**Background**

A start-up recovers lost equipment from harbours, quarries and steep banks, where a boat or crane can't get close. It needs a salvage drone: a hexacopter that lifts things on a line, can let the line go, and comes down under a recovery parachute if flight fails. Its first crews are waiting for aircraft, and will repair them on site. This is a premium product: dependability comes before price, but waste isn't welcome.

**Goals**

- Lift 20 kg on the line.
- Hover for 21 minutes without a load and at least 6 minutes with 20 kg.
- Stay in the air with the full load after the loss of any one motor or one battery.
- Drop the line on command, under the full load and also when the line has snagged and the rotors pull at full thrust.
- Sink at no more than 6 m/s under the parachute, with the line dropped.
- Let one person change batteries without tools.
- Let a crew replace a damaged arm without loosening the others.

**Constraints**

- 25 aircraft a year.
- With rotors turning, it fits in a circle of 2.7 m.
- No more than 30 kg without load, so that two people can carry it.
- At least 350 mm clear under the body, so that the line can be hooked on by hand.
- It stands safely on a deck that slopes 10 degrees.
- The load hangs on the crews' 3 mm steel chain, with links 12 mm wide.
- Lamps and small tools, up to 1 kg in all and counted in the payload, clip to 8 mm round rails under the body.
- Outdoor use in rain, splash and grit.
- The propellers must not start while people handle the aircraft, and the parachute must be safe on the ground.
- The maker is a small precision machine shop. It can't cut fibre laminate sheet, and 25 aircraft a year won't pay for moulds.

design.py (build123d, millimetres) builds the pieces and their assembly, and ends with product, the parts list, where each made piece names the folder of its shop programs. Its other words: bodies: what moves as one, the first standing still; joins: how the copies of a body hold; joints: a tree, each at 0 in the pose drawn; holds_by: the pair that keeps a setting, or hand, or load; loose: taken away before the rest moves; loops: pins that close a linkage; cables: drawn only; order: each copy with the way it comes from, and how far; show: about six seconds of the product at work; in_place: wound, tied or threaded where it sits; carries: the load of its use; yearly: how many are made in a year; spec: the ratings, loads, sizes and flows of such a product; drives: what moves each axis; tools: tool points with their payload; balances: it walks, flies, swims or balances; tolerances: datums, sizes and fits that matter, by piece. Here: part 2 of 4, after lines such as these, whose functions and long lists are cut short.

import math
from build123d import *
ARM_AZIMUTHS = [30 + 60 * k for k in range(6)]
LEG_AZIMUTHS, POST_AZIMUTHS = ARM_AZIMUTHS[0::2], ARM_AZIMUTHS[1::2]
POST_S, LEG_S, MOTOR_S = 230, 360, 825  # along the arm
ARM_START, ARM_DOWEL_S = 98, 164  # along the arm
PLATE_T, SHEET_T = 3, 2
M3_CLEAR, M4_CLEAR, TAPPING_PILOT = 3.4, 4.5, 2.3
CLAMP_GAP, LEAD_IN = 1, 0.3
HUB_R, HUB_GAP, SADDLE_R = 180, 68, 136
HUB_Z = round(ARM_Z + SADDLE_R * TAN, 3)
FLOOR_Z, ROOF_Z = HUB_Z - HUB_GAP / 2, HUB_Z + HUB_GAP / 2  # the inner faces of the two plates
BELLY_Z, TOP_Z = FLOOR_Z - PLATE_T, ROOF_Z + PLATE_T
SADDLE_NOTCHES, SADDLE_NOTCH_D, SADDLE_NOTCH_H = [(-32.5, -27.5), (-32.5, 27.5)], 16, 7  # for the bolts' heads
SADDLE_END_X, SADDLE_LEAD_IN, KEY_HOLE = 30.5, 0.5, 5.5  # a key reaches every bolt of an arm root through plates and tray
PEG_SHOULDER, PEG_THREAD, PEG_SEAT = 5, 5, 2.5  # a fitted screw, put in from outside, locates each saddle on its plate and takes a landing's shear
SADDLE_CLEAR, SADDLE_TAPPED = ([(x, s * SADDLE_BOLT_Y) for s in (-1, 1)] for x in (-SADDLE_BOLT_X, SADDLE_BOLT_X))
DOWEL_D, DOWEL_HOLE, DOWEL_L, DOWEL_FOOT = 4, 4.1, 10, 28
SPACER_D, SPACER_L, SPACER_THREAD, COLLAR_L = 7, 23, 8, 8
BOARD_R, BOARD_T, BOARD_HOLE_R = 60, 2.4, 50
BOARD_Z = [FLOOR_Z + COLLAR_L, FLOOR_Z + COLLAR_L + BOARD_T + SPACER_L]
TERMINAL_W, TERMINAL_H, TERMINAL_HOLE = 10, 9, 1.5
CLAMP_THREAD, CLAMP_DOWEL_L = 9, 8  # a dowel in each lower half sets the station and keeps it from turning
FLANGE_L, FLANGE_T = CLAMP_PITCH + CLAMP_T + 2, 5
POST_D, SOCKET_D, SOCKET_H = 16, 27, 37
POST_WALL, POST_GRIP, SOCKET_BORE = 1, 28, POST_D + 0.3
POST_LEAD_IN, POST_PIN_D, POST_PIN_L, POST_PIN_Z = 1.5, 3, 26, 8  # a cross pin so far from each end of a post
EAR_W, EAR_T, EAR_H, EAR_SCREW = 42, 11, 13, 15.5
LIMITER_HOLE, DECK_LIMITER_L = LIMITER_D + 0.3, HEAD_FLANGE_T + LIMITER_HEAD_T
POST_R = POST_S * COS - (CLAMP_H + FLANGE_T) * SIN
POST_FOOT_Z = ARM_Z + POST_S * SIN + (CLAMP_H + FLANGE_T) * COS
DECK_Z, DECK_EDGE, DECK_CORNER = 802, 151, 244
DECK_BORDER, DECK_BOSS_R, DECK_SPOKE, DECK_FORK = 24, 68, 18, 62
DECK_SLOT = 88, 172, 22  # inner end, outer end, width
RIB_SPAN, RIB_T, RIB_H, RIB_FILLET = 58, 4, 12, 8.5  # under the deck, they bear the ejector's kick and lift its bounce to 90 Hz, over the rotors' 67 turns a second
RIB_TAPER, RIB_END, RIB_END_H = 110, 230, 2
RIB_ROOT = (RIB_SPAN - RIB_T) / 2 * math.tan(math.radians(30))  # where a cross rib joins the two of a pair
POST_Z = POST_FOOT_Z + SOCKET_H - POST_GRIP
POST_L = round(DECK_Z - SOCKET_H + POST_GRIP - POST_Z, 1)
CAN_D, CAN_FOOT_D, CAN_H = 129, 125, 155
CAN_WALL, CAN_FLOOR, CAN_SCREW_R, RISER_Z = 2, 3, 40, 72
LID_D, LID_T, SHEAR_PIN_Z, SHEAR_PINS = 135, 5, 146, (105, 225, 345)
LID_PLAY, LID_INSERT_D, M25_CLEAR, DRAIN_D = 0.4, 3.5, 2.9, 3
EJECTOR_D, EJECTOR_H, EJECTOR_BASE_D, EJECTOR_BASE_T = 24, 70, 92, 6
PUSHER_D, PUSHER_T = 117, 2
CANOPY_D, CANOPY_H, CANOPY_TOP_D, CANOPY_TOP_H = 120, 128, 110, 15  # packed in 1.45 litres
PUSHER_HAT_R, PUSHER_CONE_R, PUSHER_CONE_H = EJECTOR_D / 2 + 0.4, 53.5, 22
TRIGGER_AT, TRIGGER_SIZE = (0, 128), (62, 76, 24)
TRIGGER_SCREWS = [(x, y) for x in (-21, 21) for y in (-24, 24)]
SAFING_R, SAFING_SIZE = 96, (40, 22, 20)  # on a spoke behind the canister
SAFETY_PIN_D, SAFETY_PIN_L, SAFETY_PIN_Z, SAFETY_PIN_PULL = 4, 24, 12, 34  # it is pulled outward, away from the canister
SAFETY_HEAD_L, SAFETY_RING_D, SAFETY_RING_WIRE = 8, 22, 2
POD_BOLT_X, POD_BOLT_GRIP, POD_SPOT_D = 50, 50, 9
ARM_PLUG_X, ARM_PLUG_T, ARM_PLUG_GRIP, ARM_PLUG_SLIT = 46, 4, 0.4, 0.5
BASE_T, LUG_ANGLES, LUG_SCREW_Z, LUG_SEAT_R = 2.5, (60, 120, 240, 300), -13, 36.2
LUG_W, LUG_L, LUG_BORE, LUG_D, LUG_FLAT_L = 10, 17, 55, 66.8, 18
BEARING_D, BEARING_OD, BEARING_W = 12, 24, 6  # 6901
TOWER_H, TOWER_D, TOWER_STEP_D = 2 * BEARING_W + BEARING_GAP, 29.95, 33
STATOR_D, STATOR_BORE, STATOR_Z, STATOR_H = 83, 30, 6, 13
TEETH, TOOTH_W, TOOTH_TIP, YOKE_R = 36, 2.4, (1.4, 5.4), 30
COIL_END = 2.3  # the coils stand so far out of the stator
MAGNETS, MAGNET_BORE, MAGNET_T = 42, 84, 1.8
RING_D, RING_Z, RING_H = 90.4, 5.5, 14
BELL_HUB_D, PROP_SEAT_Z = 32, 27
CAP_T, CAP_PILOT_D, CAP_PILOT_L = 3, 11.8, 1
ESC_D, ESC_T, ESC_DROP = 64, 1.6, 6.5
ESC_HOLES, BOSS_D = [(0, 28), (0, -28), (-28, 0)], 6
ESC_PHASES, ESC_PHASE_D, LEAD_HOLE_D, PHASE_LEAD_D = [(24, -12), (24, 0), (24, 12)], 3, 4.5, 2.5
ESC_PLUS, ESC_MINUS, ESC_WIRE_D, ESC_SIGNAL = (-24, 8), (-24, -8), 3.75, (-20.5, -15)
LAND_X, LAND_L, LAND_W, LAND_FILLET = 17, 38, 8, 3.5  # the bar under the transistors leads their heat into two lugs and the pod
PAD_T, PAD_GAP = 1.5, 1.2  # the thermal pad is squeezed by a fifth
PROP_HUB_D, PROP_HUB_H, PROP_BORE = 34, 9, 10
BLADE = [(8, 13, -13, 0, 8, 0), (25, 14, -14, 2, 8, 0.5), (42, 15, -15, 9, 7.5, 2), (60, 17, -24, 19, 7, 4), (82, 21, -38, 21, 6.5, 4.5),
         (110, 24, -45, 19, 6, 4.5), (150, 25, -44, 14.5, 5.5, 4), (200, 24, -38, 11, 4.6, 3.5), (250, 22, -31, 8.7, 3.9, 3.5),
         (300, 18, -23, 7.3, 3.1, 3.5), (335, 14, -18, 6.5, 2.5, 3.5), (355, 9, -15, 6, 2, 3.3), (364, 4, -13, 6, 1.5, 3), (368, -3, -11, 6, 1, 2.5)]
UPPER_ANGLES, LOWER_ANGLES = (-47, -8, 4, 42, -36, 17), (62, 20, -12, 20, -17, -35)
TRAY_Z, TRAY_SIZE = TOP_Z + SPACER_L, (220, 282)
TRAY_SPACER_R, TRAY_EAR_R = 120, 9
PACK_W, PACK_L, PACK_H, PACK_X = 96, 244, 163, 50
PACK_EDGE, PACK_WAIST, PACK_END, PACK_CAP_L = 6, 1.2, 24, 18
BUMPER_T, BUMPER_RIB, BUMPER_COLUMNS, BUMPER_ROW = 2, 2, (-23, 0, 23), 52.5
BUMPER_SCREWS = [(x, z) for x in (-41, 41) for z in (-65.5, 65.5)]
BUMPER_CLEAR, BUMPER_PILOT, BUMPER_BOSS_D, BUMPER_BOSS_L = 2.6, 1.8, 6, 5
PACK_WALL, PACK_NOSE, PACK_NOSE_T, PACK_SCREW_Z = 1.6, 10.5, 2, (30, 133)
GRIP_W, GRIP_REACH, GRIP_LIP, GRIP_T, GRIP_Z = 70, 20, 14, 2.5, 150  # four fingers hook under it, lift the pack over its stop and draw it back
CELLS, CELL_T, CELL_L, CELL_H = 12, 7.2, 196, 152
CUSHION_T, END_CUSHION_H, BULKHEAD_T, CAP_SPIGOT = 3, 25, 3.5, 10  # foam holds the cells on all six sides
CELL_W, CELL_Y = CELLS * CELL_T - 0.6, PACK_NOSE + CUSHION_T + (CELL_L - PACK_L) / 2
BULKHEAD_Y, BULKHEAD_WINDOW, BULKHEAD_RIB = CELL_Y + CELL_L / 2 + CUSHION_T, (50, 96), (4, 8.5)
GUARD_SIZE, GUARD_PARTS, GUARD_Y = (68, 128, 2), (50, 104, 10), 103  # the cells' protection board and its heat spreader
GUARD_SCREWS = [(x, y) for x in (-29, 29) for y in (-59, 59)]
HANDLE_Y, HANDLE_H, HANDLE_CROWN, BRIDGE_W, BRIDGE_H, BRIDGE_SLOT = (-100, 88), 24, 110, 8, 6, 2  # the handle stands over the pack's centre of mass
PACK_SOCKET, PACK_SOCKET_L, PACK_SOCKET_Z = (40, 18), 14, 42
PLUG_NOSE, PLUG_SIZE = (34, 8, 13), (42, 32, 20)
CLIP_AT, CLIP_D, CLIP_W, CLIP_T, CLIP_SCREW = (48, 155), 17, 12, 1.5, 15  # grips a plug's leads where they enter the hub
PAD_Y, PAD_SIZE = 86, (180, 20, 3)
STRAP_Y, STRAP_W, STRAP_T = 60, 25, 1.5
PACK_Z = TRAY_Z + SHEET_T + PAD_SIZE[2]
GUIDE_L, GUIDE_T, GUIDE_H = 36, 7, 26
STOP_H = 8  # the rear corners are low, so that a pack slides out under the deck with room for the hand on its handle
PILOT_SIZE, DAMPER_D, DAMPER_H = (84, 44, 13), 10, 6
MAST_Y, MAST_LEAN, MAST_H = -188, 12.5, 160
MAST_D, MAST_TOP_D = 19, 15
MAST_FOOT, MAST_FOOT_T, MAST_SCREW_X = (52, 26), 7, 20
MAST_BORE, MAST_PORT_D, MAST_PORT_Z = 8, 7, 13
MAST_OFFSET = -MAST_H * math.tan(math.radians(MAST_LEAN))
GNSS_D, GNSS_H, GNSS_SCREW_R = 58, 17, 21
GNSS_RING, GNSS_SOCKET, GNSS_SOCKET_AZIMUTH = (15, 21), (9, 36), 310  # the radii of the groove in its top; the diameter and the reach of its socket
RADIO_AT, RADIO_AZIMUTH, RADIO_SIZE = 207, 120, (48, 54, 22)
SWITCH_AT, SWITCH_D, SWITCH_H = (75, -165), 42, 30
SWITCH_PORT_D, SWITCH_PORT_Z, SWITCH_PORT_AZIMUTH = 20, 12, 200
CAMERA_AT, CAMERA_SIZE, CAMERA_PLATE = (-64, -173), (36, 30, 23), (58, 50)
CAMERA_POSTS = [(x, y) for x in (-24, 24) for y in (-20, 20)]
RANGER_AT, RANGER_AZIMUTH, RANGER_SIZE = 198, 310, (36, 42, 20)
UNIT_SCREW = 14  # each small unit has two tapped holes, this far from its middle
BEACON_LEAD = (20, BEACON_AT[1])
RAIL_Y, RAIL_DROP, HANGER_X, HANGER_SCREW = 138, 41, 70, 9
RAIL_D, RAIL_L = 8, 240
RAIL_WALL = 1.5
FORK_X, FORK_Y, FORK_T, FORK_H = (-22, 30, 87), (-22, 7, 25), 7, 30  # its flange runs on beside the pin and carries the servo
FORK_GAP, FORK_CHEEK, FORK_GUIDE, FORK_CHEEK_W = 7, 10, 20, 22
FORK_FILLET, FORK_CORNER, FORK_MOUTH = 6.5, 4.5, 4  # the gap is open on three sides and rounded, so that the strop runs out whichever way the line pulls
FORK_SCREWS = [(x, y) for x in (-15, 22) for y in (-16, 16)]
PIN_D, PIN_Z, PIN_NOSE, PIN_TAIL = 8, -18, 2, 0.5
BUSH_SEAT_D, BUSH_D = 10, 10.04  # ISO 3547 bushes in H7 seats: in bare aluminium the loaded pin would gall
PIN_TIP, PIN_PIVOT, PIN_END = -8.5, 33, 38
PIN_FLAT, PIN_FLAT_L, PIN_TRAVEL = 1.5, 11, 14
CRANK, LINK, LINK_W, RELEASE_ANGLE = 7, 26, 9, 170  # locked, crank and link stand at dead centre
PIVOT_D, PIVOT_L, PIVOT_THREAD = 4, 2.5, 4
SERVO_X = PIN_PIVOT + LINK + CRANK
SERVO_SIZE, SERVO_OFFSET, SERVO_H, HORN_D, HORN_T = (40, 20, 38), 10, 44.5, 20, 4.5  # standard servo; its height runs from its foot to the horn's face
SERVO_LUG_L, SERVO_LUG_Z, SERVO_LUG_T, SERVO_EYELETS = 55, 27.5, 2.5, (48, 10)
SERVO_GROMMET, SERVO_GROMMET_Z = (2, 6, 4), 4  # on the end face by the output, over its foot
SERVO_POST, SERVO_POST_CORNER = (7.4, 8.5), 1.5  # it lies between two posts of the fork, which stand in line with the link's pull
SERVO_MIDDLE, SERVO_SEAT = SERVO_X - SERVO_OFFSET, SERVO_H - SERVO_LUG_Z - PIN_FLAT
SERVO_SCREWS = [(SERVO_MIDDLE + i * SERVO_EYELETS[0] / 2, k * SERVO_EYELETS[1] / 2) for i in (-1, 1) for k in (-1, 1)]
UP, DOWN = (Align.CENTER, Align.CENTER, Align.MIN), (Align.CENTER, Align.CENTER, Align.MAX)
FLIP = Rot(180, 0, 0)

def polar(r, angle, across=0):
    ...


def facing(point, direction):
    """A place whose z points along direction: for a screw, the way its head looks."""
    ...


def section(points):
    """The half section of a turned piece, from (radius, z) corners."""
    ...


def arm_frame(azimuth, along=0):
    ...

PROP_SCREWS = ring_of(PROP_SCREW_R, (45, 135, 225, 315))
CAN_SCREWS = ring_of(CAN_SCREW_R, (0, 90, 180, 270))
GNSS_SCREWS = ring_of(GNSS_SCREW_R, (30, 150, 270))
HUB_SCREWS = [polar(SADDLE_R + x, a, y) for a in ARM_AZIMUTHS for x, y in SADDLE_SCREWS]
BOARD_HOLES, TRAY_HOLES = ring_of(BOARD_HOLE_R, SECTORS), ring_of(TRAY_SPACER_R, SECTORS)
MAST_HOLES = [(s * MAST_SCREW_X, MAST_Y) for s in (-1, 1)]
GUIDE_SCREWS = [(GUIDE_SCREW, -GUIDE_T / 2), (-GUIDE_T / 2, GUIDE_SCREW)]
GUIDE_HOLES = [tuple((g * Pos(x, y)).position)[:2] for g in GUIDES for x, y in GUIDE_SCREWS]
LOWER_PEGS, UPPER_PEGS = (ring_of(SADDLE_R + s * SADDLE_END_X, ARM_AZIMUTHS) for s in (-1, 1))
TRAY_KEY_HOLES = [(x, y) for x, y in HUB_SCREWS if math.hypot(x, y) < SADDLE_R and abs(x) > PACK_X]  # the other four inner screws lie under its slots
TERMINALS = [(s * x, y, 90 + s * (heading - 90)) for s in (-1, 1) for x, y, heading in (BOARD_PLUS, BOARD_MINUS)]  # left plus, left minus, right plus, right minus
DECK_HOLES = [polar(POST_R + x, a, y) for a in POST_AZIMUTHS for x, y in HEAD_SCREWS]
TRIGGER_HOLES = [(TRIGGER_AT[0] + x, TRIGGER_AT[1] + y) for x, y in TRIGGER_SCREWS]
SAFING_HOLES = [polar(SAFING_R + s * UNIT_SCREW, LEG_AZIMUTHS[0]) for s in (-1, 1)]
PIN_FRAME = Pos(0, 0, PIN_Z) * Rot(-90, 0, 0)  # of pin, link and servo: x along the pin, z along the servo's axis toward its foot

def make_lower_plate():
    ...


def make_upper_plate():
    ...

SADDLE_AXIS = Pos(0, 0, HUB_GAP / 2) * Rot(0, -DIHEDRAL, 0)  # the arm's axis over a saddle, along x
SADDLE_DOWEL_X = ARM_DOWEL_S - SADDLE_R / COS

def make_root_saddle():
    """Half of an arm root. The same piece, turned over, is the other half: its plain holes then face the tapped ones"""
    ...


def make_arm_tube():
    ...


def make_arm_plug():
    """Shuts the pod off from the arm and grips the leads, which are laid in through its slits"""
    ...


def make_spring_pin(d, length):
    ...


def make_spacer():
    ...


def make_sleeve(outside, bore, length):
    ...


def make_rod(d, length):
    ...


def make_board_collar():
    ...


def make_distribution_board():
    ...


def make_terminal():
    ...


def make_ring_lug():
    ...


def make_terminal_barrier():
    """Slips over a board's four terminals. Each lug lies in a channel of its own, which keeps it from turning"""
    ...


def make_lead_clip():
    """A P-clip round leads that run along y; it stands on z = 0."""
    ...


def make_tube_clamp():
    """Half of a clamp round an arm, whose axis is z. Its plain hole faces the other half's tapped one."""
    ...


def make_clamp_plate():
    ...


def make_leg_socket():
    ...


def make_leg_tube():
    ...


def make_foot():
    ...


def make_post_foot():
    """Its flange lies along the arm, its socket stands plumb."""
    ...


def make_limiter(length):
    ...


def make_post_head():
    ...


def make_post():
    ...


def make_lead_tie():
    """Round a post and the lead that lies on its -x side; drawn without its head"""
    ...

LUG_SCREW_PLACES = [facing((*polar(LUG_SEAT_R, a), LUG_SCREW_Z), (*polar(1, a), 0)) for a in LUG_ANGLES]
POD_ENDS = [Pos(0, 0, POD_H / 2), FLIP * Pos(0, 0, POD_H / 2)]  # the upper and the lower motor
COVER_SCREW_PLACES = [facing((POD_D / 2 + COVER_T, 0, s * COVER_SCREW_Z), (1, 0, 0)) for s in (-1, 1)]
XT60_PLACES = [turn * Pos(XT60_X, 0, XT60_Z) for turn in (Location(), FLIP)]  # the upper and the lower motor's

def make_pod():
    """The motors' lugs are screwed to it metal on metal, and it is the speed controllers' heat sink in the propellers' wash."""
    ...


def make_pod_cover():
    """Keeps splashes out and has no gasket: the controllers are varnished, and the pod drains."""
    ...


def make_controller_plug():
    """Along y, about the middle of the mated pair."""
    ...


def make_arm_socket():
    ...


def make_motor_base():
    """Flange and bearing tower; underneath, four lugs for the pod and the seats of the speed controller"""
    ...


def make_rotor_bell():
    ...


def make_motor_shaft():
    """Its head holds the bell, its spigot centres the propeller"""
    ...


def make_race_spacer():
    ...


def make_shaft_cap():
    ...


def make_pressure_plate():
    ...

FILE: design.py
def make_stator_core():
    with BuildPart() as core:
        with BuildSketch():
            Circle(YOKE_R)
            Circle(YOKE_R - 3, mode=Mode.SUBTRACT)
            with PolarLocations(22, 4, 45):
                Rectangle(12, 4)
            Circle(STATOR_BORE / 2 + 2.5)
            Circle(STATOR_BORE / 2, mode=Mode.SUBTRACT)
            with PolarLocations(YOKE_R - 1, TEETH):
                Rectangle(STATOR_D / 2 - YOKE_R, TOOTH_W, align=(Align.MIN, Align.CENTER))
            with PolarLocations(STATOR_D / 2 - 0.1, TEETH):
                Rectangle(*TOOTH_TIP, align=(Align.MAX, Align.CENTER))
        extrude(amount=STATOR_H)
        chamfer([e for e in core.edges().filter_by(GeomType.CIRCLE) if abs(e.radius - STATOR_BORE / 2) < 0.01], LEAD_IN)
    return core.part


def make_stator_winding():
    """A coil on each tooth, and the ring that joins them up."""
    with BuildPart() as coil:
        with BuildSketch(Plane.YZ.offset(YOKE_R + 0.8)):
            with Locations((0, STATOR_H / 2)):
                SlotOverall(STATOR_H + 2 * COIL_END, 5, rotation=90)
                Rectangle(TOOTH_W, STATOR_H, mode=Mode.SUBTRACT)
        extrude(amount=9)
    with BuildPart() as winding:
        with Locations((0, 0, -1.9)):
            Cylinder(YOKE_R + 1.5, 1.4, align=UP)
            Hole(YOKE_R - 3.5)
        with PolarLocations(0, TEETH):
            add(coil.part)
    return winding.part


def make_magnet_ring():
    with BuildPart() as ring:
        with BuildSketch():
            Circle(RING_D / 2)
            Circle(MAGNET_BORE / 2 + MAGNET_T, mode=Mode.SUBTRACT)
            with PolarLocations(MAGNET_BORE / 2, MAGNETS):
                Rectangle(MAGNET_T + 0.2, 5, align=(Align.MIN, Align.CENTER))
        extrude(amount=RING_H)
        chamfer([e for e in ring.edges().filter_by(GeomType.CIRCLE) if abs(e.radius - RING_D / 2) < 0.01], LEAD_IN)
    return ring.part


def make_speed_controller():
    with BuildPart() as board:
        with BuildSketch() as outline:
            Circle(ESC_D / 2)
            with Locations(*[Rot(0, 0, a) * Pos(LUG_BORE / 2 - 1 + 10, 0) for a in LUG_ANGLES]):
                RectangleRounded(20, LUG_W + 1.5, 1, mode=Mode.SUBTRACT)
        extrude(amount=ESC_T)
        with Locations(*ESC_HOLES):
            Hole(1.35)
        with Locations(ESC_PLUS, ESC_MINUS):
            Hole(ESC_WIRE_D / 2)
        with Locations(*ESC_PHASES):
            Hole(ESC_PHASE_D / 2)
    return board.part


def make_thermal_pad():
    with BuildPart() as pad:
        with BuildSketch():
            Rectangle(LAND_W, LAND_L)
        extrude(amount=PAD_T)
    return pad.part


def blade_section(radius, lead, trail, angle, thickness, rise):
    """A cambered section; toward the hub it turns into an ellipse."""
    chord, foil = (lead - trail) / math.cos(math.radians(angle)), min(max((radius - 25) / 45, 0), 1)
    points = []
    for k in range(16):
        turn = k * math.pi / 8
        x = (1 - math.cos(turn)) / 2
        half = thickness / 2 * math.sin(turn) * (1 + foil * 0.62 * math.cos(turn)) / (1 + foil * 0.15)
        up = half + foil * 0.14 * chord * x * (1 - x)
        y, z = polar(-x * chord, angle, up)
        points.append((lead + y, rise + z))
    with BuildSketch(Plane.YZ.offset(radius)) as sketch:
        with BuildLine():
            Spline(*points, periodic=True)
        make_face()
    return sketch.sketch


def make_propeller_ccw():
    """Turns anticlockwise seen from above; its middle plane is z = 0."""
    sections = [blade_section(*row) for row in BLADE]
    with BuildPart() as blade:
        loft(sections)
    with BuildPart() as propeller:
        Cylinder(PROP_HUB_D / 2, PROP_HUB_H)
        with PolarLocations(0, 2):
            add(blade.part)
        Hole(PROP_BORE / 2)
        with Locations(*PROP_SCREWS):
            Hole(1.6)
    return propeller.part


def make_propeller_cw():
    with BuildPart() as propeller:
        add(make_propeller_ccw())
        mirror(about=Plane.XZ, mode=Mode.REPLACE)
    return propeller.part


# ---------------------------------------------------------------- deck and parachute
def deck_ribs():
    """Two ribs toward each post, which meet in a triangle under the ejector"""
    with BuildSketch() as ribs:
        with PolarLocations(RIB_END / 2, 3, POST_AZIMUTHS[0]):
            Rectangle(RIB_END, RIB_SPAN)
        fillet(ribs.vertices().filter_by(lambda v: math.hypot(v.X, v.Y) < RIB_SPAN), RIB_FILLET)
        with PolarLocations(RIB_ROOT + RIB_T / 2 + RIB_END / 2, 3, POST_AZIMUTHS[0]):
            RectangleRounded(RIB_END, RIB_SPAN - 2 * RIB_T, RIB_FILLET, mode=Mode.SUBTRACT)
    return ribs.sketch


def deck_outline():
    with BuildSketch() as windows:
        RegularPolygon(DECK_EDGE - DECK_BORDER, 3, major_radius=False, rotation=POST_AZIMUTHS[0])
        Circle(DECK_BOSS_R, mode=Mode.SUBTRACT)
        with PolarLocations(DECK_EDGE, 3, POST_AZIMUTHS[0]):
            Rectangle(2 * DECK_EDGE, DECK_FORK, mode=Mode.SUBTRACT)
        with PolarLocations(DECK_EDGE, 3, LEG_AZIMUTHS[0]):
            Rectangle(2 * DECK_EDGE, DECK_SPOKE, mode=Mode.SUBTRACT)
        RegularPolygon(RIB_ROOT - RIB_T / 2, 3, major_radius=False, rotation=LEG_AZIMUTHS[0])  # for the igniter's lead
        fillet(windows.vertices(), 6)
    with BuildSketch() as outline:
        RegularPolygon(DECK_EDGE, 3, major_radius=False, rotation=POST_AZIMUTHS[0])
        RegularPolygon(DECK_CORNER, 3, major_radius=False, rotation=LEG_AZIMUTHS[0], mode=Mode.INTERSECT)
        fillet(outline.vertices(), 12)
        add(windows.sketch, mode=Mode.SUBTRACT)
        with PolarLocations((DECK_SLOT[0] + DECK_SLOT[1]) / 2, 3, POST_AZIMUTHS[0]):
            SlotOverall(DECK_SLOT[1] - DECK_SLOT[0], DECK_SLOT[2], mode=Mode.SUBTRACT)
    return outline.sketch


def make_deck():
    outline, ribs = deck_outline(), deck_ribs()
    with BuildPart() as deck:
        with BuildSketch():
            add(ribs)
            add(outline, mode=Mode.INTERSECT)
        extrude(amount=-RIB_H)
        with BuildSketch(*[Plane(Rot(0, 0, a) * Plane.XZ.location) for a in POST_AZIMUTHS]):
            Polygon((RIB_TAPER, -RIB_H), (RIB_END, -RIB_H), (RIB_END, -RIB_END_H), align=None)
        extrude(amount=RIB_SPAN, both=True, mode=Mode.SUBTRACT)
        extrude(outline, PLATE_T, dir=(0, 0, 1))
        with Locations(*CAN_SCREWS):
            Hole(M4_CLEAR / 2)
        with Locations(*DECK_HOLES, *TRIGGER_HOLES, *SAFING_HOLES):
            Hole(M3_CLEAR / 2)
    return deck.part


def can_radius(z):
    return (CAN_FOOT_D + (CAN_D - CAN_FOOT_D) * z / CAN_H) / 2


SHEAR_PIN_PLACES = [facing((*polar(can_radius(SHEAR_PIN_Z) + 0.1, a), SHEAR_PIN_Z), (*polar(1, a), 0)) for a in SHEAR_PINS]


def make_canister():
    room = section([(0, CAN_FLOOR), (can_radius(0) - CAN_WALL - 6, CAN_FLOOR), (can_radius(9) - CAN_WALL, 9), (CAN_D / 2 - CAN_WALL, CAN_H), (0, CAN_H)])
    with BuildPart() as can:
        Cone(CAN_FOOT_D / 2, CAN_D / 2, CAN_H, align=UP)
        fillet(can.edges().group_by(Axis.Z)[0], 9)
        revolve(room, Axis.Z, mode=Mode.SUBTRACT)
        with Locations(*CAN_SCREWS):
            Hole(M4_CLEAR / 2)
        Hole(4)  # for the igniter's lead
        with Locations(*SHEAR_PIN_PLACES):
            Hole(M25_CLEAR / 2, 5)
        with Locations(facing((0, CAN_FOOT_D / 2, CAN_FLOOR + 1), (0, 1, 0))):
            Hole(DRAIN_D / 2, 12)
        with BuildSketch(Plane.XZ):  # the riser leaves by this slot
            with Locations((0, CAN_H)):
                SlotCenterToCenter(2 * (CAN_H - RISER_Z), 12, rotation=90)
        extrude(amount=-CAN_D, mode=Mode.SUBTRACT)
    return can.part


def make_canister_lid():
    skirt = can_radius(CAN_H - 14) - CAN_WALL - LID_PLAY
    profile = section([(0, LID_T - 1), (LID_D / 2 - 5, LID_T - 1), (LID_D / 2 - 4, LID_T), (LID_D / 2 - 1, LID_T), (LID_D / 2, LID_T - 1), (LID_D / 2, 0),
                       (skirt, 0), (skirt, -13), (skirt - 1, -14), (skirt - 2.5, -14), (skirt - 2.5, LID_T - 3), (0, LID_T - 3)])
    with BuildPart() as lid:
        revolve(profile, Axis.Z)
        with Locations(*[Pos(0, 0, -CAN_H) * place * Pos(0, 0, -CAN_WALL - 1.5) for place in SHEAR_PIN_PLACES]):
            Cylinder(3.8, 4.5, align=DOWN)
            Hole(LID_INSERT_D / 2, 4.5)
    return lid.part


def make_ejector():
    with BuildPart() as ejector:
        Cylinder(EJECTOR_BASE_D / 2, EJECTOR_BASE_T, align=UP)
        Cylinder(EJECTOR_D / 2, EJECTOR_H, align=UP)
        chamfer(ejector.edges().group_by(Axis.Z)[-1], 1.5)
        with Locations(*CAN_SCREWS):
            Hole(2)
    return ejector.part


def make_pusher():
    """The ejector's piston throws it, and the canopy that lies on it, out through the lid"""
    neck, rim, top = PUSHER_HAT_R + PUSHER_T, PUSHER_D / 2, EJECTOR_H - EJECTOR_BASE_T - 1
    profile = section([(0, top), (PUSHER_HAT_R, top), (PUSHER_HAT_R, 0), (neck, 0), (neck, PUSHER_CONE_H - 2), (neck + 3.5, PUSHER_CONE_H - 2), (PUSHER_CONE_R, 0), (rim, 0), (rim, 8),
                       (rim - 1.5, 8), (rim - 1.5, PUSHER_T), (PUSHER_CONE_R, PUSHER_T), (neck, PUSHER_CONE_H + PUSHER_T), (neck, top + 3), (0, top + 3)])
    with BuildPart() as pusher:
        revolve(profile, Axis.Z)
    return pusher.part


def make_canopy():
    with BuildPart() as canopy:
        Cylinder(PUSHER_D / 2 - 2, CANOPY_H, align=UP)
        with Locations((0, 0, CANOPY_H)):
            Cylinder(CANOPY_D / 2, CANOPY_H - 7, align=DOWN)
            Cylinder(CANOPY_TOP_D / 2, CANOPY_TOP_H, align=UP)
        fillet(canopy.edges().group_by(Axis.Z)[-1], 4)
        Cylinder(EJECTOR_D / 2 + 3, EJECTOR_H - 5, align=UP, mode=Mode.SUBTRACT)
        Cone(PUSHER_CONE_R, PUSHER_HAT_R + PUSHER_T, PUSHER_CONE_H, align=UP, mode=Mode.SUBTRACT)
    return canopy.part


def unit_case(size, holes, edge=1.5):
    """The case of a bought unit, with blind M3 holes in its underside."""
    with BuildPart() as case:
        with BuildSketch():
            RectangleRounded(size[0], size[1], 4)
        extrude(amount=size[2])
        chamfer(case.edges().group_by(Axis.Z)[-1], edge)
        if holes:
            with Locations(*holes):
                Cylinder(1.5, 7, align=UP, mode=Mode.SUBTRACT)
    return case.part


def make_trigger_unit():
    case, aerial = unit_case(TRIGGER_SIZE, TRIGGER_SCREWS), unit_case((46, 48, TRIGGER_SIZE[2] + 9), [])
    with BuildPart() as unit:
        with Locations((6, 10, 0)):
            add(aerial)
        split(bisect_by=Plane.XY.offset(TRIGGER_SIZE[2] - 2))
        add(case)
        with Locations(facing((-TRIGGER_SIZE[0] / 2, -16, 13), (-1, 0, 0))):
            Cylinder(6, 18, align=UP)
    return unit.part


SAFETY_PIN_PLACE = facing((SAFING_SIZE[0] / 2, 0, SAFETY_PIN_Z), (1, 0, 0))


def make_safing_switch():
    """With its pin in, it parts the igniter from the trigger unit and shorts it"""
    case = unit_case(SAFING_SIZE, CROSS_HOLES)
    with BuildPart() as switch:
        add(case)
        with Locations(SAFETY_PIN_PLACE):
            Hole(SAFETY_PIN_D / 2 + 0.05, SAFETY_PIN_L + 1)
    return switch.part


def make_safety_pin():
    """A ball detent in the switch holds it until it is pulled by its ring"""
    with BuildPart() as pin:
        with Locations(SAFETY_PIN_PLACE):
            Cylinder(SAFETY_PIN_D / 2, SAFETY_PIN_L, align=DOWN)
            Cylinder(SAFETY_PIN_D, SAFETY_HEAD_L, align=UP)
        chamfer(pin.edges().group_by(Axis.X)[0], 1)
        with Locations(((SAFING_SIZE[0] + SAFETY_HEAD_L + SAFETY_RING_D) / 2, 0, SAFETY_PIN_Z)):
            Torus(SAFETY_RING_D / 2, SAFETY_RING_WIRE / 2)
    return pin.part


# ---------------------------------------------------------------- batteries
def make_battery_tray():
    with BuildPart() as tray:
        with BuildSketch():
            RectangleRounded(*TRAY_SIZE, 14)
            SlotCenterToCenter(2 * TRAY_SPACER_R, 2 * TRAY_EAR_R)
            RectangleRounded(100, 124, 10, mode=Mode.SUBTRACT)  # over the flight controller
            with GridLocations(150, 0, 2, 1):
                RectangleRounded(28, 116, 10, mode=Mode.SUBTRACT)
            with GridLocations(0, 216, 1, 2):
                SlotOverall(90, 18, mode=Mode.SUBTRACT)
            with GridLocations(2 * (PACK_X + PACK_W / 2 + 1), 2 * STRAP_Y, 2, 2):
                RectangleRounded(4, STRAP_W + 3, 1, mode=Mode.SUBTRACT)
            with Locations(BEACON_LEAD):
                Circle(4, mode=Mode.SUBTRACT)
        extrude(amount=SHEET_T)
        with Locations(*TRAY_HOLES, *GUIDE_HOLES):
            Hole(M3_CLEAR / 2)
        with Locations(*TRAY_KEY_HOLES):
            Hole(KEY_HOLE / 2)
    return tray.part


def pack_corner(height, lead_in):
    with BuildPart() as guide:
        with BuildSketch() as outline:
            Polygon((-GUIDE_T, -GUIDE_T), (GUIDE_L, -GUIDE_T), (GUIDE_L, 0), (0, 0), (0, GUIDE_L), (-GUIDE_T, GUIDE_L), align=None)
            fillet(outline.vertices().sort_by(Axis((0, 0, 0), (1, 1, 0)))[0], 6)
        extrude(amount=height)
        chamfer([e for e in guide.edges().group_by(Axis.Z)[-1] if abs(e.center().X * e.center().Y) < 1e-6], lead_in)
        with Locations(*GUIDE_SCREWS):
            Cylinder(TAPPING_PILOT / 2, 10, align=UP, mode=Mode.SUBTRACT)
    return guide.part


def make_battery_guide():
    """A corner that a pack's nose is pushed into."""
    return pack_corner(GUIDE_H, 3)


def make_battery_stop():
    """A low corner that a pack's tail drops behind"""
    return pack_corner(STOP_H, 0.5)


def pack_plane(y):
    """Across a pack at y, looking from the rear, with the origin at half its height."""
    return Plane((0, y, PACK_H / 2), x_dir=(-1, 0, 0), z_dir=(0, 1, 0))


def pack_outline(inset):
    with BuildSketch() as outline:
        RectangleRounded(PACK_W - 2 * inset, PACK_H - 2 * inset, max(PACK_EDGE - inset, 1))
    return outline.sketch


PACK_JOINT, BUMPER_SEAT = PACK_L / 2 - PACK_CAP_L, BUMPER_T + BUMPER_RIB - PACK_L / 2
PACK_INSET = PACK_WAIST + PACK_WALL
PACK_SCREW_PLACES = [facing((s * (PACK_W / 2 - PACK_WAIST), PACK_JOINT - 5, z), (s, 0, 0)) for s in (-1, 1) for z in PACK_SCREW_Z]
GUARD_SCREW_PLACES = [pack_plane(GUARD_Y).location * Pos(x, y, 0) for x, y in GUARD_SCREWS]
BUMPER_SCREW_PLACES = [pack_plane(BUMPER_SEAT - BUMPER_T).location * Pos(x, y, 0) * FLIP for x, y in BUMPER_SCREWS]


def make_battery_case():
    """A sleeve with bosses for the bumper at its closed end, raised bands where the straps lie, and two bridges for the handle."""
    with BuildPart() as case:
        extrude(pack_plane(BUMPER_SEAT) * pack_outline(0), PACK_END - BUMPER_T - BUMPER_RIB)
        extrude(pack_plane(-PACK_L / 2 + PACK_END) * pack_outline(PACK_WAIST), PACK_L - PACK_END - PACK_CAP_L)
        for y in (-STRAP_Y, STRAP_Y):
            extrude(pack_plane(y) * pack_outline(0), STRAP_W / 2 + 2, both=True)
        with Locations((0, -PAD_Y, 0), (0, PAD_Y - 2, 0)):
            Box(PACK_W - 4 * PACK_EDGE, PAD_SIZE[1] + 4, PACK_WAIST + 0.5, align=UP)  # feet
        for y in HANDLE_Y:
            with BuildSketch(Plane.XZ.offset(-y)):
                with Locations((0, PACK_H - PACK_WAIST)):
                    Trapezoid(PACK_W - 2 * PACK_EDGE, BRIDGE_H + PACK_WAIST, 18, align=(Align.CENTER, Align.MIN))
                with Locations((0, PACK_H)):
                    Rectangle(STRAP_W + 2, BRIDGE_SLOT, align=(Align.CENTER, Align.MIN), mode=Mode.SUBTRACT)
            extrude(amount=BRIDGE_W / 2, both=True)
        extrude(pack_plane(-PACK_L / 2 + PACK_NOSE) * pack_outline(PACK_INSET), PACK_L, mode=Mode.SUBTRACT)
        chamfer(case.faces().sort_by(Axis.Y)[-1].inner_wires()[0].edges(), 0.5)
        extrude(pack_plane(-PACK_L / 2) * pack_outline(PACK_INSET), PACK_NOSE - PACK_NOSE_T, mode=Mode.SUBTRACT)
        with Locations(*[place * Pos(0, 0, -BUMPER_T) for place in BUMPER_SCREW_PLACES]):
            Cylinder(BUMPER_BOSS_D / 2, BUMPER_BOSS_L, align=DOWN)
            Hole(BUMPER_PILOT / 2, BUMPER_BOSS_L)
        with Locations(*PACK_SCREW_PLACES):
            Hole(1.6, 3)
    return case.part


def make_battery_bumper():
    """The ribbed plate on a pack's nose: a rim, a grid and two crosses."""
    half = PACK_W / 2 - BUMPER_RIB
    with BuildPart() as bumper:
        extrude(pack_plane(BUMPER_SEAT) * pack_outline(0), -BUMPER_T)
        with BuildSketch(pack_plane(BUMPER_SEAT - BUMPER_T)):
            add(pack_outline(0))
            add(pack_outline(BUMPER_RIB), mode=Mode.SUBTRACT)
            with Locations(*[(x, 0) for x in BUMPER_COLUMNS]):
                Rectangle(BUMPER_RIB, PACK_H)
            with GridLocations(0, BUMPER_ROW, 1, 3):
                Rectangle(PACK_W, BUMPER_RIB)
            with GridLocations(0, BUMPER_ROW, 1, 2):
                for s in (-1, 1):
                    Rectangle(math.hypot(2 * half, BUMPER_ROW), BUMPER_RIB, rotation=s * math.degrees(math.atan2(BUMPER_ROW, 2 * half)))
        extrude(amount=-BUMPER_RIB)
        with Locations(*BUMPER_SCREW_PLACES):
            Hole(BUMPER_CLEAR / 2, BUMPER_T)
    return bumper.part


def make_battery_cap():
    """The rear end of a pack. It carries no lead: it slides over the socket, and its spigot clamps bulkhead and cells"""
    with BuildPart() as cap:
        extrude(pack_plane(PACK_JOINT) * pack_outline(0), PACK_CAP_L)
        fillet(cap.edges().group_by(Axis.Y)[-1], 5)
        extrude(pack_plane(PACK_JOINT) * pack_outline(PACK_INSET + 0.3), -CAP_SPIGOT)
        extrude(pack_plane(PACK_JOINT + 2) * pack_outline(PACK_INSET + 2), -CAP_SPIGOT - 2, mode=Mode.SUBTRACT)
        extrude(pack_plane(PACK_JOINT + 2) * pack_outline(PACK_INSET), PACK_CAP_L - 5, mode=Mode.SUBTRACT)
        with Locations(*[place * Pos(0, 0, -PACK_WALL - 0.3) for place in PACK_SCREW_PLACES]):
            Cylinder(3.5, 9, align=DOWN)
            Hole(TAPPING_PILOT / 2, 9)
        with Locations((0, PACK_L / 2, PACK_SOCKET_Z)):
            Box(PACK_SOCKET[0] + 0.8, 10, PACK_SOCKET[1] + 0.8, mode=Mode.SUBTRACT)
        for grown, mode in ((GRIP_T, Mode.ADD), (0, Mode.SUBTRACT)):  # the grip, a hood that is open below
            with BuildSketch(Plane.YZ) as hood:
                with Locations((PACK_L / 2, GRIP_Z - GRIP_LIP)):
                    Rectangle(GRIP_REACH + grown, GRIP_LIP + grown, align=(Align.MIN, Align.MIN))
                fillet(hood.vertices().sort_by(Axis((0, 0, 0), (1, 1, 0)))[-1], 8 + grown)
            extrude(amount=GRIP_W / 2 + grown, both=True, mode=mode)
    return cap.part


def make_bulkhead():
    """Carries the protection board on the cells' end, so that all is wired before it goes into the case"""
    with BuildPart() as bulkhead:
        extrude(pack_plane(BULKHEAD_Y) * pack_outline(PACK_INSET + 0.3), BULKHEAD_T)
        with BuildSketch(pack_plane(BULKHEAD_Y)):
            RectangleRounded(*BULKHEAD_WINDOW, 8)
        extrude(amount=BULKHEAD_T, mode=Mode.SUBTRACT)
        with BuildSketch(pack_plane(BULKHEAD_Y + BULKHEAD_T)):  # a rib on each side of the window, from boss to boss
            with GridLocations(2 * GUARD_SCREWS[-1][0], 0, 2, 1):
                Rectangle(BULKHEAD_RIB[0], 2 * GUARD_SCREWS[-1][1])
        extrude(amount=BULKHEAD_RIB[1])
        with Locations(*GUARD_SCREW_PLACES):
            Cylinder(4, GUARD_Y - BULKHEAD_Y, align=DOWN)
            Hole(TAPPING_PILOT / 2, 10)
    return bulkhead.part


def make_protection_board():
    with BuildPart() as board:
        Box(*GUARD_SIZE, align=UP)
        with Locations((0, 0, GUARD_SIZE[2])):
            Box(*GUARD_PARTS, align=UP)
        with Locations(*GUARD_SCREWS):
            Hole(1.6)
    return board.part


def make_cushion():
    """Wrapped round the cells; the case squeezes it."""
    with BuildPart() as cushion:
        with BuildSketch(Plane.XZ):
            RectangleRounded(CELL_W + 2 * CUSHION_T, CELL_H + 2 * CUSHION_T, CUSHION_T)
            Rectangle(CELL_W, CELL_H, mode=Mode.SUBTRACT)
        extrude(amount=CELL_L / 2 - 3, both=True)
    return cushion.part


def make_pack_handle():
    """Webbing, sewn in an eye round each bridge; drawn lifted, and without the seams"""
    front, rear = HANDLE_Y
    middle, bar, eye = (front + rear) / 2, (BRIDGE_W, BRIDGE_H - BRIDGE_SLOT), [(y, (BRIDGE_SLOT + BRIDGE_H) / 2) for y in HANDLE_Y]
    with BuildPart() as handle:
        with BuildSketch(Plane.YZ):
            with BuildLine():
                FilletPolyline((front + BRIDGE_W / 2, BRIDGE_H), (middle - HANDLE_CROWN / 2, HANDLE_H + STRAP_T / 2), (middle + HANDLE_CROWN / 2, HANDLE_H + STRAP_T / 2),
                               (rear - BRIDGE_W / 2, BRIDGE_H), radius=40)
                offset(amount=STRAP_T / 2)
            make_face()
            with Locations(*eye):
                RectangleRounded(bar[0] + 2 * STRAP_T, bar[1] + 2 * STRAP_T, STRAP_T)
                Rectangle(*bar, mode=Mode.SUBTRACT)
        extrude(amount=STRAP_W / 2, both=True)
    return handle.part


def make_cell_stack():
    with BuildPart() as stack:
        Box(CELLS * CELL_T - 2, CELL_L - 4, CELL_H - 4)
        with GridLocations(CELL_T, 0, CELLS, 1):
            Box(CELL_T - 0.6, CELL_L, CELL_H)
    return stack.part


def make_pack_socket():
    with BuildPart() as socket:
        Box(PACK_SOCKET[0], PACK_SOCKET_L, PACK_SOCKET[1])
        chamfer(socket.edges().group_by(Axis.Y)[-1], 1)
        with Locations((0, (PACK_SOCKET_L - PLUG_NOSE[1]) / 2, 0)):
            Box(*PLUG_NOSE, mode=Mode.SUBTRACT)
    return socket.part


def make_pack_plug():
    """Its leads leave rearward; the origin is on the face that meets the socket."""
    with BuildPart() as plug:
        with Locations((0, PLUG_SIZE[1] / 2, 0)):
            Box(*PLUG_SIZE)
        fillet(plug.edges().filter_by(Axis.Y), 4)
        with Locations((0, -PLUG_NOSE[1] / 2, 0)):
            Box(*PLUG_NOSE)
    return plug.part


def make_block(length, width, height):
    with BuildPart() as block:
        Box(length, width, height, align=UP)
    return block.part

def make_battery_pad():
    with BuildPart() as pad:
        with BuildSketch():
            RectangleRounded(PAD_SIZE[0], PAD_SIZE[1], 4)
        extrude(amount=PAD_SIZE[2])
    return pad.part


def make_strap():
    wide, high = 2 * PACK_X + PACK_W, PACK_Z + PACK_H - TRAY_Z
    with BuildPart() as strap:
        with BuildSketch(Plane.XZ) as loop:
            with Locations((0, high / 2)):
                Rectangle(wide + 2 * STRAP_T, high + 2 * STRAP_T)
                Rectangle(wide, high, mode=Mode.SUBTRACT)
            top = loop.vertices().group_by(Axis.Y)
            fillet(top[-1], PACK_EDGE + STRAP_T)
            fillet(loop.vertices().filter_by(lambda v: abs(v.Y - high) < 1e-6), PACK_EDGE)
        extrude(amount=STRAP_W / 2, both=True)
    return strap.part


# ---------------------------------------------------------------- avionics
def make_mast():
    lean = lambda z: Plane((0, MAST_OFFSET * z / MAST_H, z))
    stations = [(MAST_FOOT_T, MAST_FOOT[1]), (18, MAST_D + 3), (32, MAST_D), (MAST_H - 20, MAST_TOP_D), (MAST_H - 18, MAST_TOP_D + 3), (MAST_H - 3, MAST_TOP_D + 8)]
    with BuildPart() as mast:
        with BuildSketch():
            SlotOverall(MAST_FOOT[0], MAST_FOOT[1] + 3)
        extrude(amount=MAST_FOOT_T)
        for z, d in stations:
            with BuildSketch(lean(z)):
                Circle(d / 2)
        loft(ruled=True)
        with Locations((0, MAST_OFFSET, MAST_H)):
            Cylinder(GNSS_D / 2 - 1, 3, align=DOWN)
        for z in (-1, MAST_H + 1):
            with BuildSketch(lean(z)):
                Circle(MAST_BORE / 2)
        loft(mode=Mode.SUBTRACT)
        with Locations(facing((0, MAST_OFFSET * MAST_PORT_Z / MAST_H, MAST_PORT_Z), (0, 1, 0))):
            Cylinder(MAST_PORT_D / 2, MAST_D, align=UP, mode=Mode.SUBTRACT)  # for the receiver's lead
        with Locations(*[(x, 0, MAST_FOOT_T) for x, _ in MAST_HOLES], *[(x, y + MAST_OFFSET, MAST_H) for x, y in GNSS_SCREWS]):
            Hole(M3_CLEAR / 2, MAST_FOOT_T)
    return mast.part


def make_gnss_receiver():
    with BuildPart() as puck:
        Cylinder(GNSS_D / 2, GNSS_H, align=UP)
        fillet(puck.edges().group_by(Axis.Z)[-1], 6)
        chamfer(puck.edges().group_by(Axis.Z)[0], 3)
        with BuildSketch(Plane.XY.offset(GNSS_H)):
            Circle(GNSS_RING[1])
            Circle(GNSS_RING[0], mode=Mode.SUBTRACT)
        extrude(amount=-1, mode=Mode.SUBTRACT)
        with Locations(facing((0, 0, GNSS_SOCKET[0] / 2 + 0.5), (*polar(1, GNSS_SOCKET_AZIMUTH), 0))):
            Cylinder(GNSS_SOCKET[0] / 2, GNSS_SOCKET[1], align=UP)
        with Locations(*GNSS_SCREWS):
            Cylinder(1.5, 7, align=UP, mode=Mode.SUBTRACT)
    return puck.part


UNIT_HOLES = [(0, -UNIT_SCREW), (0, UNIT_SCREW)]
CROSS_HOLES = [(-UNIT_SCREW, 0), (UNIT_SCREW, 0)]


def make_radio():
    case = unit_case(RADIO_SIZE, UNIT_HOLES)
    with BuildPart() as radio:
        add(case)
        with Locations(*[facing((x, RADIO_SIZE[1] / 2, 11), (0, 1, 0)) for x in (-12, 2, 15)]):
            Cylinder(4, 14, align=UP)
    return radio.part


def make_arming_switch():
    with BuildPart() as switch:
        Cylinder(SWITCH_D / 2, SWITCH_H, align=UP)
        fillet(switch.edges().group_by(Axis.Z)[-1], 6)
        with Locations(facing((*polar(SWITCH_D / 2 + 4, SWITCH_PORT_AZIMUTH), SWITCH_PORT_Z), (*polar(1, SWITCH_PORT_AZIMUTH), 0))):
            Cylinder(SWITCH_PORT_D / 2, 10, align=DOWN)
            Hole(SWITCH_PORT_D / 2 - 2, 3)
        with Locations((0, 0, SWITCH_H)):
            Hole(3.05, 10)
        with Locations(*CROSS_HOLES):
            Cylinder(1.5, 7, align=UP, mode=Mode.SUBTRACT)
    return switch.part


def make_arming_knob():
    with BuildPart() as knob:
        with Locations((0, 0, SWITCH_H + 0.5)):
            Cylinder(15, 19.5, align=UP)
            fillet(knob.edges().group_by(Axis.Z)[-1], 4)
            Box(28, 6, 25.5, align=UP)
            Cylinder(3, 10.5, align=DOWN)
    return knob.part


def make_camera():
    case = unit_case(CAMERA_SIZE, CROSS_HOLES, 3)
    with BuildPart() as camera:
        add(case)
        Cylinder(8, SPACER_L - 3, align=DOWN)
        with Locations((0, 0, 3 - SPACER_L)):
            Hole(6, 1.5)
    return camera.part


def make_camera_plate():
    with BuildPart() as plate:
        with BuildSketch():
            RectangleRounded(*CAMERA_PLATE, 5)
            Circle(9, mode=Mode.SUBTRACT)
        extrude(amount=SHEET_T)
        with Locations(*CAMERA_POSTS, *CROSS_HOLES):
            Hole(M3_CLEAR / 2)
    return plate.part


def make_rangefinder():
    case = unit_case(RANGER_SIZE, UNIT_HOLES)
    with BuildPart() as ranger:
        add(case)
        Cylinder(8, 6, align=DOWN)
    return ranger.part


def make_rail_hanger():
    with BuildPart() as hanger:
        with BuildSketch(Plane.YZ):
            with Locations((0, -RAIL_DROP)):
                Circle(RAIL_D / 2 + 3)
            Rectangle(8, RAIL_DROP, align=(Align.CENTER, Align.MAX))
            with Locations((0, -RAIL_DROP)):
                Circle(RAIL_D / 2 + 0.2, mode=Mode.SUBTRACT)
        extrude(amount=5, both=True)
        with BuildSketch():
            SlotCenterToCenter(2 * HANGER_SCREW, 9)
        extrude(amount=-10)
        with Locations((-HANGER_SCREW, 0), (HANGER_SCREW, 0)):
            Hole(TAPPING_PILOT / 2, 10)
    return hanger.part


def make_rail():
    return make_sleeve(RAIL_D, RAIL_D - 2 * RAIL_WALL, RAIL_L)


# ---------------------------------------------------------------- line release
def fork_cheeks():
    with BuildSketch() as cheeks:
        for side, length in ((-1, FORK_CHEEK), (1, FORK_GUIDE)):
            with Locations((side * (FORK_GAP + length) / 2, 0)):
                RectangleRounded(length, FORK_CHEEK_W, FORK_CORNER)
    return cheeks.sketch


def servo_posts():
    with BuildSketch() as posts:
        with Locations((SERVO_MIDDLE, SERVO_SEAT + SERVO_POST[1] / 2)), GridLocations(SERVO_EYELETS[0], 0, 2, 1):
            RectangleRounded(*SERVO_POST, SERVO_POST_CORNER)
    return posts.sketch


def make_release_fork():
    """Cheek, guide and the servo's posts stand on one flange, so the force that draws the pin stays out of the hub's plate."""
    (back, step, end), (near, inner, far) = FORK_X, FORK_Y
    cheeks, posts = fork_cheeks(), servo_posts()
    with BuildPart() as fork:
        with BuildSketch() as flange:
            Polygon((back, near), (step, near), (step, inner), (end, inner), (end, far), (back, far), align=None)
            fillet(flange.vertices(), FORK_FILLET)
        extrude(amount=-FORK_T)
        extrude(cheeks, -FORK_H)
        fillet(fork.edges().group_by(Axis.Z)[0], FORK_MOUTH)
        extrude(posts, -FORK_H)
        with Locations(*FORK_SCREWS):
            Hole(2)
        with Locations(*[PIN_FRAME * Pos(x, y, SERVO_SEAT) for x, y in SERVO_SCREWS]):
            Hole(1.5, SERVO_POST[1])
        with Locations(facing((FORK_GAP / 2 + FORK_GUIDE, 0, PIN_Z), (1, 0, 0)), facing((-FORK_GAP / 2 - FORK_CHEEK, 0, PIN_Z), (-1, 0, 0))):
            CounterSinkHole(BUSH_SEAT_D / 2, BUSH_SEAT_D / 2 + 0.5, FORK_GUIDE, 90)
    return fork.part


PIN_SHANK_D = PIN_D - 0.08


def make_release_pin():
    """Along x, its axis through the origin."""
    with BuildPart() as pin:
        with BuildSketch(Plane.YZ.offset(PIN_TIP)):
            Circle(PIN_SHANK_D / 2)
        extrude(amount=PIN_END - PIN_TIP)
        chamfer(pin.edges().group_by(Axis.X)[0], PIN_NOSE)
        chamfer(pin.edges().group_by(Axis.X)[-1], PIN_TAIL)
        with Locations((PIN_END, 0, -PIN_FLAT)):
            Box(2 * PIN_FLAT_L, PIN_D, PIN_D, align=DOWN, mode=Mode.SUBTRACT)
        with Locations((PIN_PIVOT, 0, 0)):
            Hole(1.5)
    return pin.part


def make_release_link():
    with BuildPart() as link:
        with BuildSketch():
            with Locations((LINK / 2, 0)):
                SlotCenterToCenter(LINK, LINK_W)
        extrude(amount=SHEET_T)
        with Locations((0, 0), (LINK, 0)):
            Hole(PIVOT_D / 2)
    return link.part


def make_servo_case():
    """The origin is on its output's axis, in the horn's face."""
    seat = SERVO_H - SERVO_LUG_Z
    with BuildPart() as servo:
        with Locations((-SERVO_OFFSET, 0, SERVO_H)):
            Box(*SERVO_SIZE, align=DOWN)
        with Locations((-SERVO_OFFSET, 0, seat)):
            Box(SERVO_LUG_L, SERVO_SIZE[1], SERVO_LUG_T, align=DOWN)
        with Locations(((SERVO_SIZE[0] + SERVO_GROMMET[0]) / 2 - SERVO_OFFSET, 0, SERVO_H - SERVO_GROMMET_Z)):
            Box(*SERVO_GROMMET)
        with Locations((0, 0, HORN_T + 0.5)):
            Cylinder(7, 5, align=UP)
            Hole(3, 7)
        with Locations(*[(x - SERVO_X, y) for x, y in SERVO_SCREWS]):
            Hole(M3_CLEAR / 2)
    return servo.part


def make_servo_output():
    with BuildPart() as output:
        Cylinder(HORN_D / 2, HORN_T, align=UP)
        Cylinder(2.97, HORN_T + 7.4, align=UP)
        with Locations((-CRANK, 0)):
            Hole(1.5)
    return output.part


# ---------------------------------------------------------------- standard parts
def make_screw(d, length, head_d, head_h, key, domed=False):
    with BuildPart() as screw:
        Cylinder(head_d / 2, head_h, align=UP)
        if domed:
            chamfer(screw.edges().group_by(Axis.Z)[-1], head_h * 0.6)
        Cylinder(d / 2, length, align=DOWN)
        with BuildSketch(Plane.XY.offset(head_h)):
            RegularPolygon(key / 2, 6, major_radius=False)
        extrude(amount=-0.6 * head_h, mode=Mode.SUBTRACT)
    return screw.part


def cap_screw(d, length):
    head_d, key = {2.5: (4.5, 2), 3: (5.5, 2.5), 4: (7, 3)}[d]
    return make_screw(d, length, head_d, d, key)


def button_screw(d, length):
    return make_screw(d, length, 1.9 * d, 0.55 * d, {3: 2, 4: 2.5, 5: 3}[d], domed=True)


def make_lock_nut():
    with BuildPart() as nut:
        with BuildSketch():
            RegularPolygon(2.75, 6, major_radius=False)
        extrude(amount=2.4)
        Cylinder(2.55, 4, align=UP)
        Hole(1.5)
    return nut.part


def make_insert(outside, thread):
    with BuildPart() as insert:
        Cylinder(outside / 2, 4, align=DOWN)
        Hole(thread / 2)
    return insert.part


def make_shoulder_screw(d, shoulder, thread):
    with BuildPart() as screw:
        add(make_screw(3, shoulder + thread, 7, 2.5, 2))
        Cylinder(d / 2 - 0.025, shoulder, align=DOWN)
    return screw.part


# ---------------------------------------------------------------- places
PODS = [arm_frame(a, MOTOR_S) for a in ARM_AZIMUTHS]
MOTORS = [pod * end for end in POD_ENDS for pod in PODS]  # 1 to 6 above, 7 to 12 below
ROTORS = [motor * Rot(0, 0, angle) for motor, angle in zip(MOTORS, [*UPPER_ANGLES, *(-a for a in LOWER_ANGLES)])]
PROPELLERS = [rotor * Pos(0, 0, PROP_SEAT_Z + PROP_HUB_H / 2) * (FLIP if k >= 6 else Location()) for k, rotor in enumerate(ROTORS)]
CCW, CW = [0, 2, 4, 7, 9, 11], [1, 3, 5, 6, 8, 10]
ESCS = [motor * Pos(0, 0, -ESC_DROP) * FLIP for motor in MOTORS]
SADDLES = [Rot(0, 0, a) * Pos(SADDLE_R, 0, HUB_Z) * Rot(0, turn, 0) * Pos(0, 0, -HUB_GAP / 2) for turn in (0, 180) for a in ARM_AZIMUTHS]
STATIONS = [*(arm_frame(a, LEG_S) for a in LEG_AZIMUTHS), *(arm_frame(a, POST_S) * FLIP for a in POST_AZIMUTHS)]  # z toward the clamp plate
LEGS = [station * FLIP for station in STATIONS[:3]]
POST_FEET = [Rot(0, 0, a) * Pos(POST_R, 0, POST_FOOT_Z) for a in POST_AZIMUTHS]
POST_HEADS = [Rot(0, 0, a) * Pos(POST_R, 0, POST_Z + POST_L + SOCKET_H - POST_GRIP) * FLIP for a in POST_AZIMUTHS]
DECK = Pos(0, 0, POST_HEADS[0].position.Z)
CANISTER = DECK * Pos(0, 0, PLATE_T)
PACKS = [Pos(s * PACK_X, 0, PACK_Z) for s in (-1, 1)]
SAFING = CANISTER * Rot(0, 0, LEG_AZIMUTHS[0]) * Pos(SAFING_R, 0, 0)
BELLY = Pos(0, 0, BELLY_Z)
RELEASE = BELLY * PIN_FRAME
SERVO_PLACE = RELEASE * Pos(SERVO_X, 0, -PIN_FLAT)
MAST_HEAD = Pos(0, MAST_Y + MAST_OFFSET, TOP_Z + MAST_H)
RADIO = Rot(0, 0, RADIO_AZIMUTH) * Pos(RADIO_AT, 0, TOP_Z)
CAMERA_Z = FLOOR_Z + SPACER_L
LUGS = [Pos(x, y, z + BOARD_T + TERMINAL_H) * Rot(0, 0, heading) for z in BOARD_Z for x, y, heading in TERMINALS]
CLIPS = [Pos(s * CLIP_AT[0], CLIP_AT[1], FLOOR_Z) * Rot(0, 0, 90 - 90 * s) for s in (-1, 1)]
PAIRS = [pod * place for pod in PODS for place in XT60_PLACES]


def above(points, z):
    return [Pos(x, y, z) for x, y in points]


def below(points, z):
    return [Pos(x, y, z) * FLIP for x, y in points]


if __name__ == "__main__":
    saddle, tube, pod, cover = make_root_saddle(), make_arm_tube(), make_pod(), make_pod_cover()
    base, bell, shaft, race_spacer, cap, pressure_plate = make_motor_base(), make_rotor_bell(), make_motor_shaft(), make_race_spacer(), make_shaft_cap(), make_pressure_plate()
    core, winding, magnets, controller, thermal_pad = make_stator_core(), make_stator_winding(), make_magnet_ring(), make_speed_controller(), make_thermal_pad()
    inner_ring, outer_ring = make_sleeve(15.8, BEARING_D, BEARING_W), make_sleeve(BEARING_OD, 16.2, BEARING_W)  # sealed bearings, without their balls
    ccw, cw, dowel, arm_plug, potting = make_propeller_ccw(), make_propeller_cw(), make_spring_pin(DOWEL_D, DOWEL_L), make_arm_plug(), make_sleeve(LEAD_HOLE_D, PHASE_LEAD_D, BASE_T)
    clamp, clamp_plate, leg_socket, leg, foot = make_tube_clamp(), make_clamp_plate(), make_leg_socket(), make_leg_tube(), make_foot()
    post_foot, post_head, post, spacer, collar, board = make_post_foot(), make_post_head(), make_post(), make_spacer(), make_board_collar(), make_distribution_board()
    clamp_dowel, post_pin, tie = make_spring_pin(DOWEL_D, CLAMP_DOWEL_L), make_spring_pin(POST_PIN_D, POST_PIN_L), make_lead_tie()
    peg, limiter, deck_limiter, barrier = make_shoulder_screw(DOWEL_D, PEG_SHOULDER, PEG_THREAD), make_limiter(FLANGE_T), make_limiter(DECK_LIMITER_L), make_terminal_barrier()
    terminal, lug, clip, controller_plug, arm_socket = make_terminal(), make_ring_lug(), make_lead_clip(), make_controller_plug(), make_arm_socket()
    case, case_cap, cells, socket, plug, handle = make_battery_case(), make_battery_cap(), make_cell_stack(), make_pack_socket(), make_pack_plug(), make_pack_handle()
    protection, bulkhead, cushion, end_cushion = make_protection_board(), make_bulkhead(), make_cushion(), make_block(CELL_W, CUSHION_T, END_CUSHION_H)
    bumper, guide, stop, pad, strap, hanger, rail = make_battery_bumper(), make_battery_guide(), make_battery_stop(), make_battery_pad(), make_strap(), make_rail_hanger(), make_rail()
    m3x5, m3x6, m3x8, m3x16, m3x20, m4x10, m4x12, m5x8 = (button_screw(*size) for size in ((3, 5), (3, 6), (3, 8), (3, 16), (3, 20), (4, 10), (4, 12), (5, 8)))
    m25x6, hub_screw, saddle_bolt, mast_screw, bumper_screw = cap_screw(2.5, 6), cap_screw(4, 10), cap_screw(4, 30), button_screw(3, 10), make_screw(2.2, 6.5, 4.2, 1.8, 1.5, domed=True)
    m3x10, m3x35, m3x40, m3x45, m3x55 = (cap_screw(3, length) for length in (10, 35, 40, 45, 55))
    m3_nut, tapping, pivot = make_lock_nut(), make_screw(2.9, 9.5, 5.5, 2.4, 2, domed=True), make_shoulder_screw(PIVOT_D, PIVOT_L, PIVOT_THREAD)
    shear_pin, lid_insert, damper = make_screw(2.5, 6, 4.7, 1.4, 1.5, domed=True), make_insert(LID_INSERT_D, 2.5), make_rod(DAMPER_D, DAMPER_H)
    pinch = [s * Pos(x * EAR_SCREW, 0, SOCKET_H - EAR_H / 2) * Rot(90, 0, 0) for s in POST_FEET + POST_HEADS for x in (-1, 1)]
    assembly = Compound(children=[
        BELLY * make_lower_plate(),  # Lower hub plate-1
        Pos(0, 0, ROOF_Z) * make_upper_plate(),  # Upper hub plate-1
        *[place * saddle for place in SADDLES],  # Root saddle
        *[half * place * saddle_bolt for half in SADDLES for place in below(SADDLE_CLEAR, SADDLE_NOTCH_H)],  # Saddle bolt, thread lock
        *[place * hub_screw for place in below(HUB_SCREWS, BELLY_Z) + above(HUB_SCREWS, TOP_Z)],  # Hub screw, thread lock
        *[place * peg for place in below(LOWER_PEGS, BELLY_Z) + above(UPPER_PEGS, TOP_Z)],  # Fitted screw, thread lock
        *[place * SADDLE_AXIS * Pos(SADDLE_DOWEL_X, 0, -DOWEL_FOOT) * dowel for place in SADDLES],  # Arm dowel
        *[arm_frame(a, ARM_START) * tube for a in ARM_AZIMUTHS],  # Arm tube
        *[place * Pos(-ARM_PLUG_X, 0, 0) * Plane.YZ.location * arm_plug for place in PODS],  # Arm plug
        *[place * pod for place in PODS],  # Pod
        *[place * cover for place in PODS],  # Pod cover
        *[at * place * m3x5 for at in PODS for place in COVER_SCREW_PLACES],  # Cover screw, thread lock
        *[place * controller_plug for place in PAIRS],  # Controller plug
        *[place * arm_socket for place in PAIRS],  # Arm socket
        *[place * Pos(-POD_BOLT_X, 0, POD_BOLT_GRIP / 2) * m3x55 for place in PODS],  # Pod bolt
        *[place * Pos(-POD_BOLT_X, 0, -POD_BOLT_GRIP / 2) * FLIP * m3_nut for place in PODS],  # Pod nut
        *[place * base for place in MOTORS],  # Motor base
        *[motor * place * m3x8 for motor in MOTORS for place in LUG_SCREW_PLACES],  # Lug screw, thread lock
        *[place * Pos(0, 0, STATOR_Z) * core for place in MOTORS],  # Motor stator
        *[place * Pos(0, 0, STATOR_Z) * winding for place in MOTORS],  # Motor winding
        *[motor * place * potting for motor in MOTORS for place in above(ESC_PHASES, 0)],  # Lead potting
        *[place * Pos(0, 0, z) * outer_ring for place in MOTORS for z in (0, TOWER_H - BEARING_W)],  # Bearing outer ring
        *[place * Pos(0, 0, z) * inner_ring for place in ROTORS for z in (0, TOWER_H - BEARING_W)],  # Bearing inner ring
        *[place * Pos(0, 0, z) * race_spacer for place in ROTORS for z in (BEARING_W, TOWER_H)],  # Race spacer
        *[place * bell for place in ROTORS],  # Rotor bell
        *[place * Pos(0, 0, RING_Z) * magnets for place in ROTORS],  # Motor magnet ring
        *[place * shaft for place in ROTORS],  # Motor shaft
        *[place * cap for place in ROTORS],  # Shaft cap
        *[place * Pos(0, 0, -CAP_T) * FLIP * m4x10 for place in ROTORS],  # Shaft screw, thread lock
        *[PROPELLERS[k] * ccw for k in CCW],  # Propeller CCW
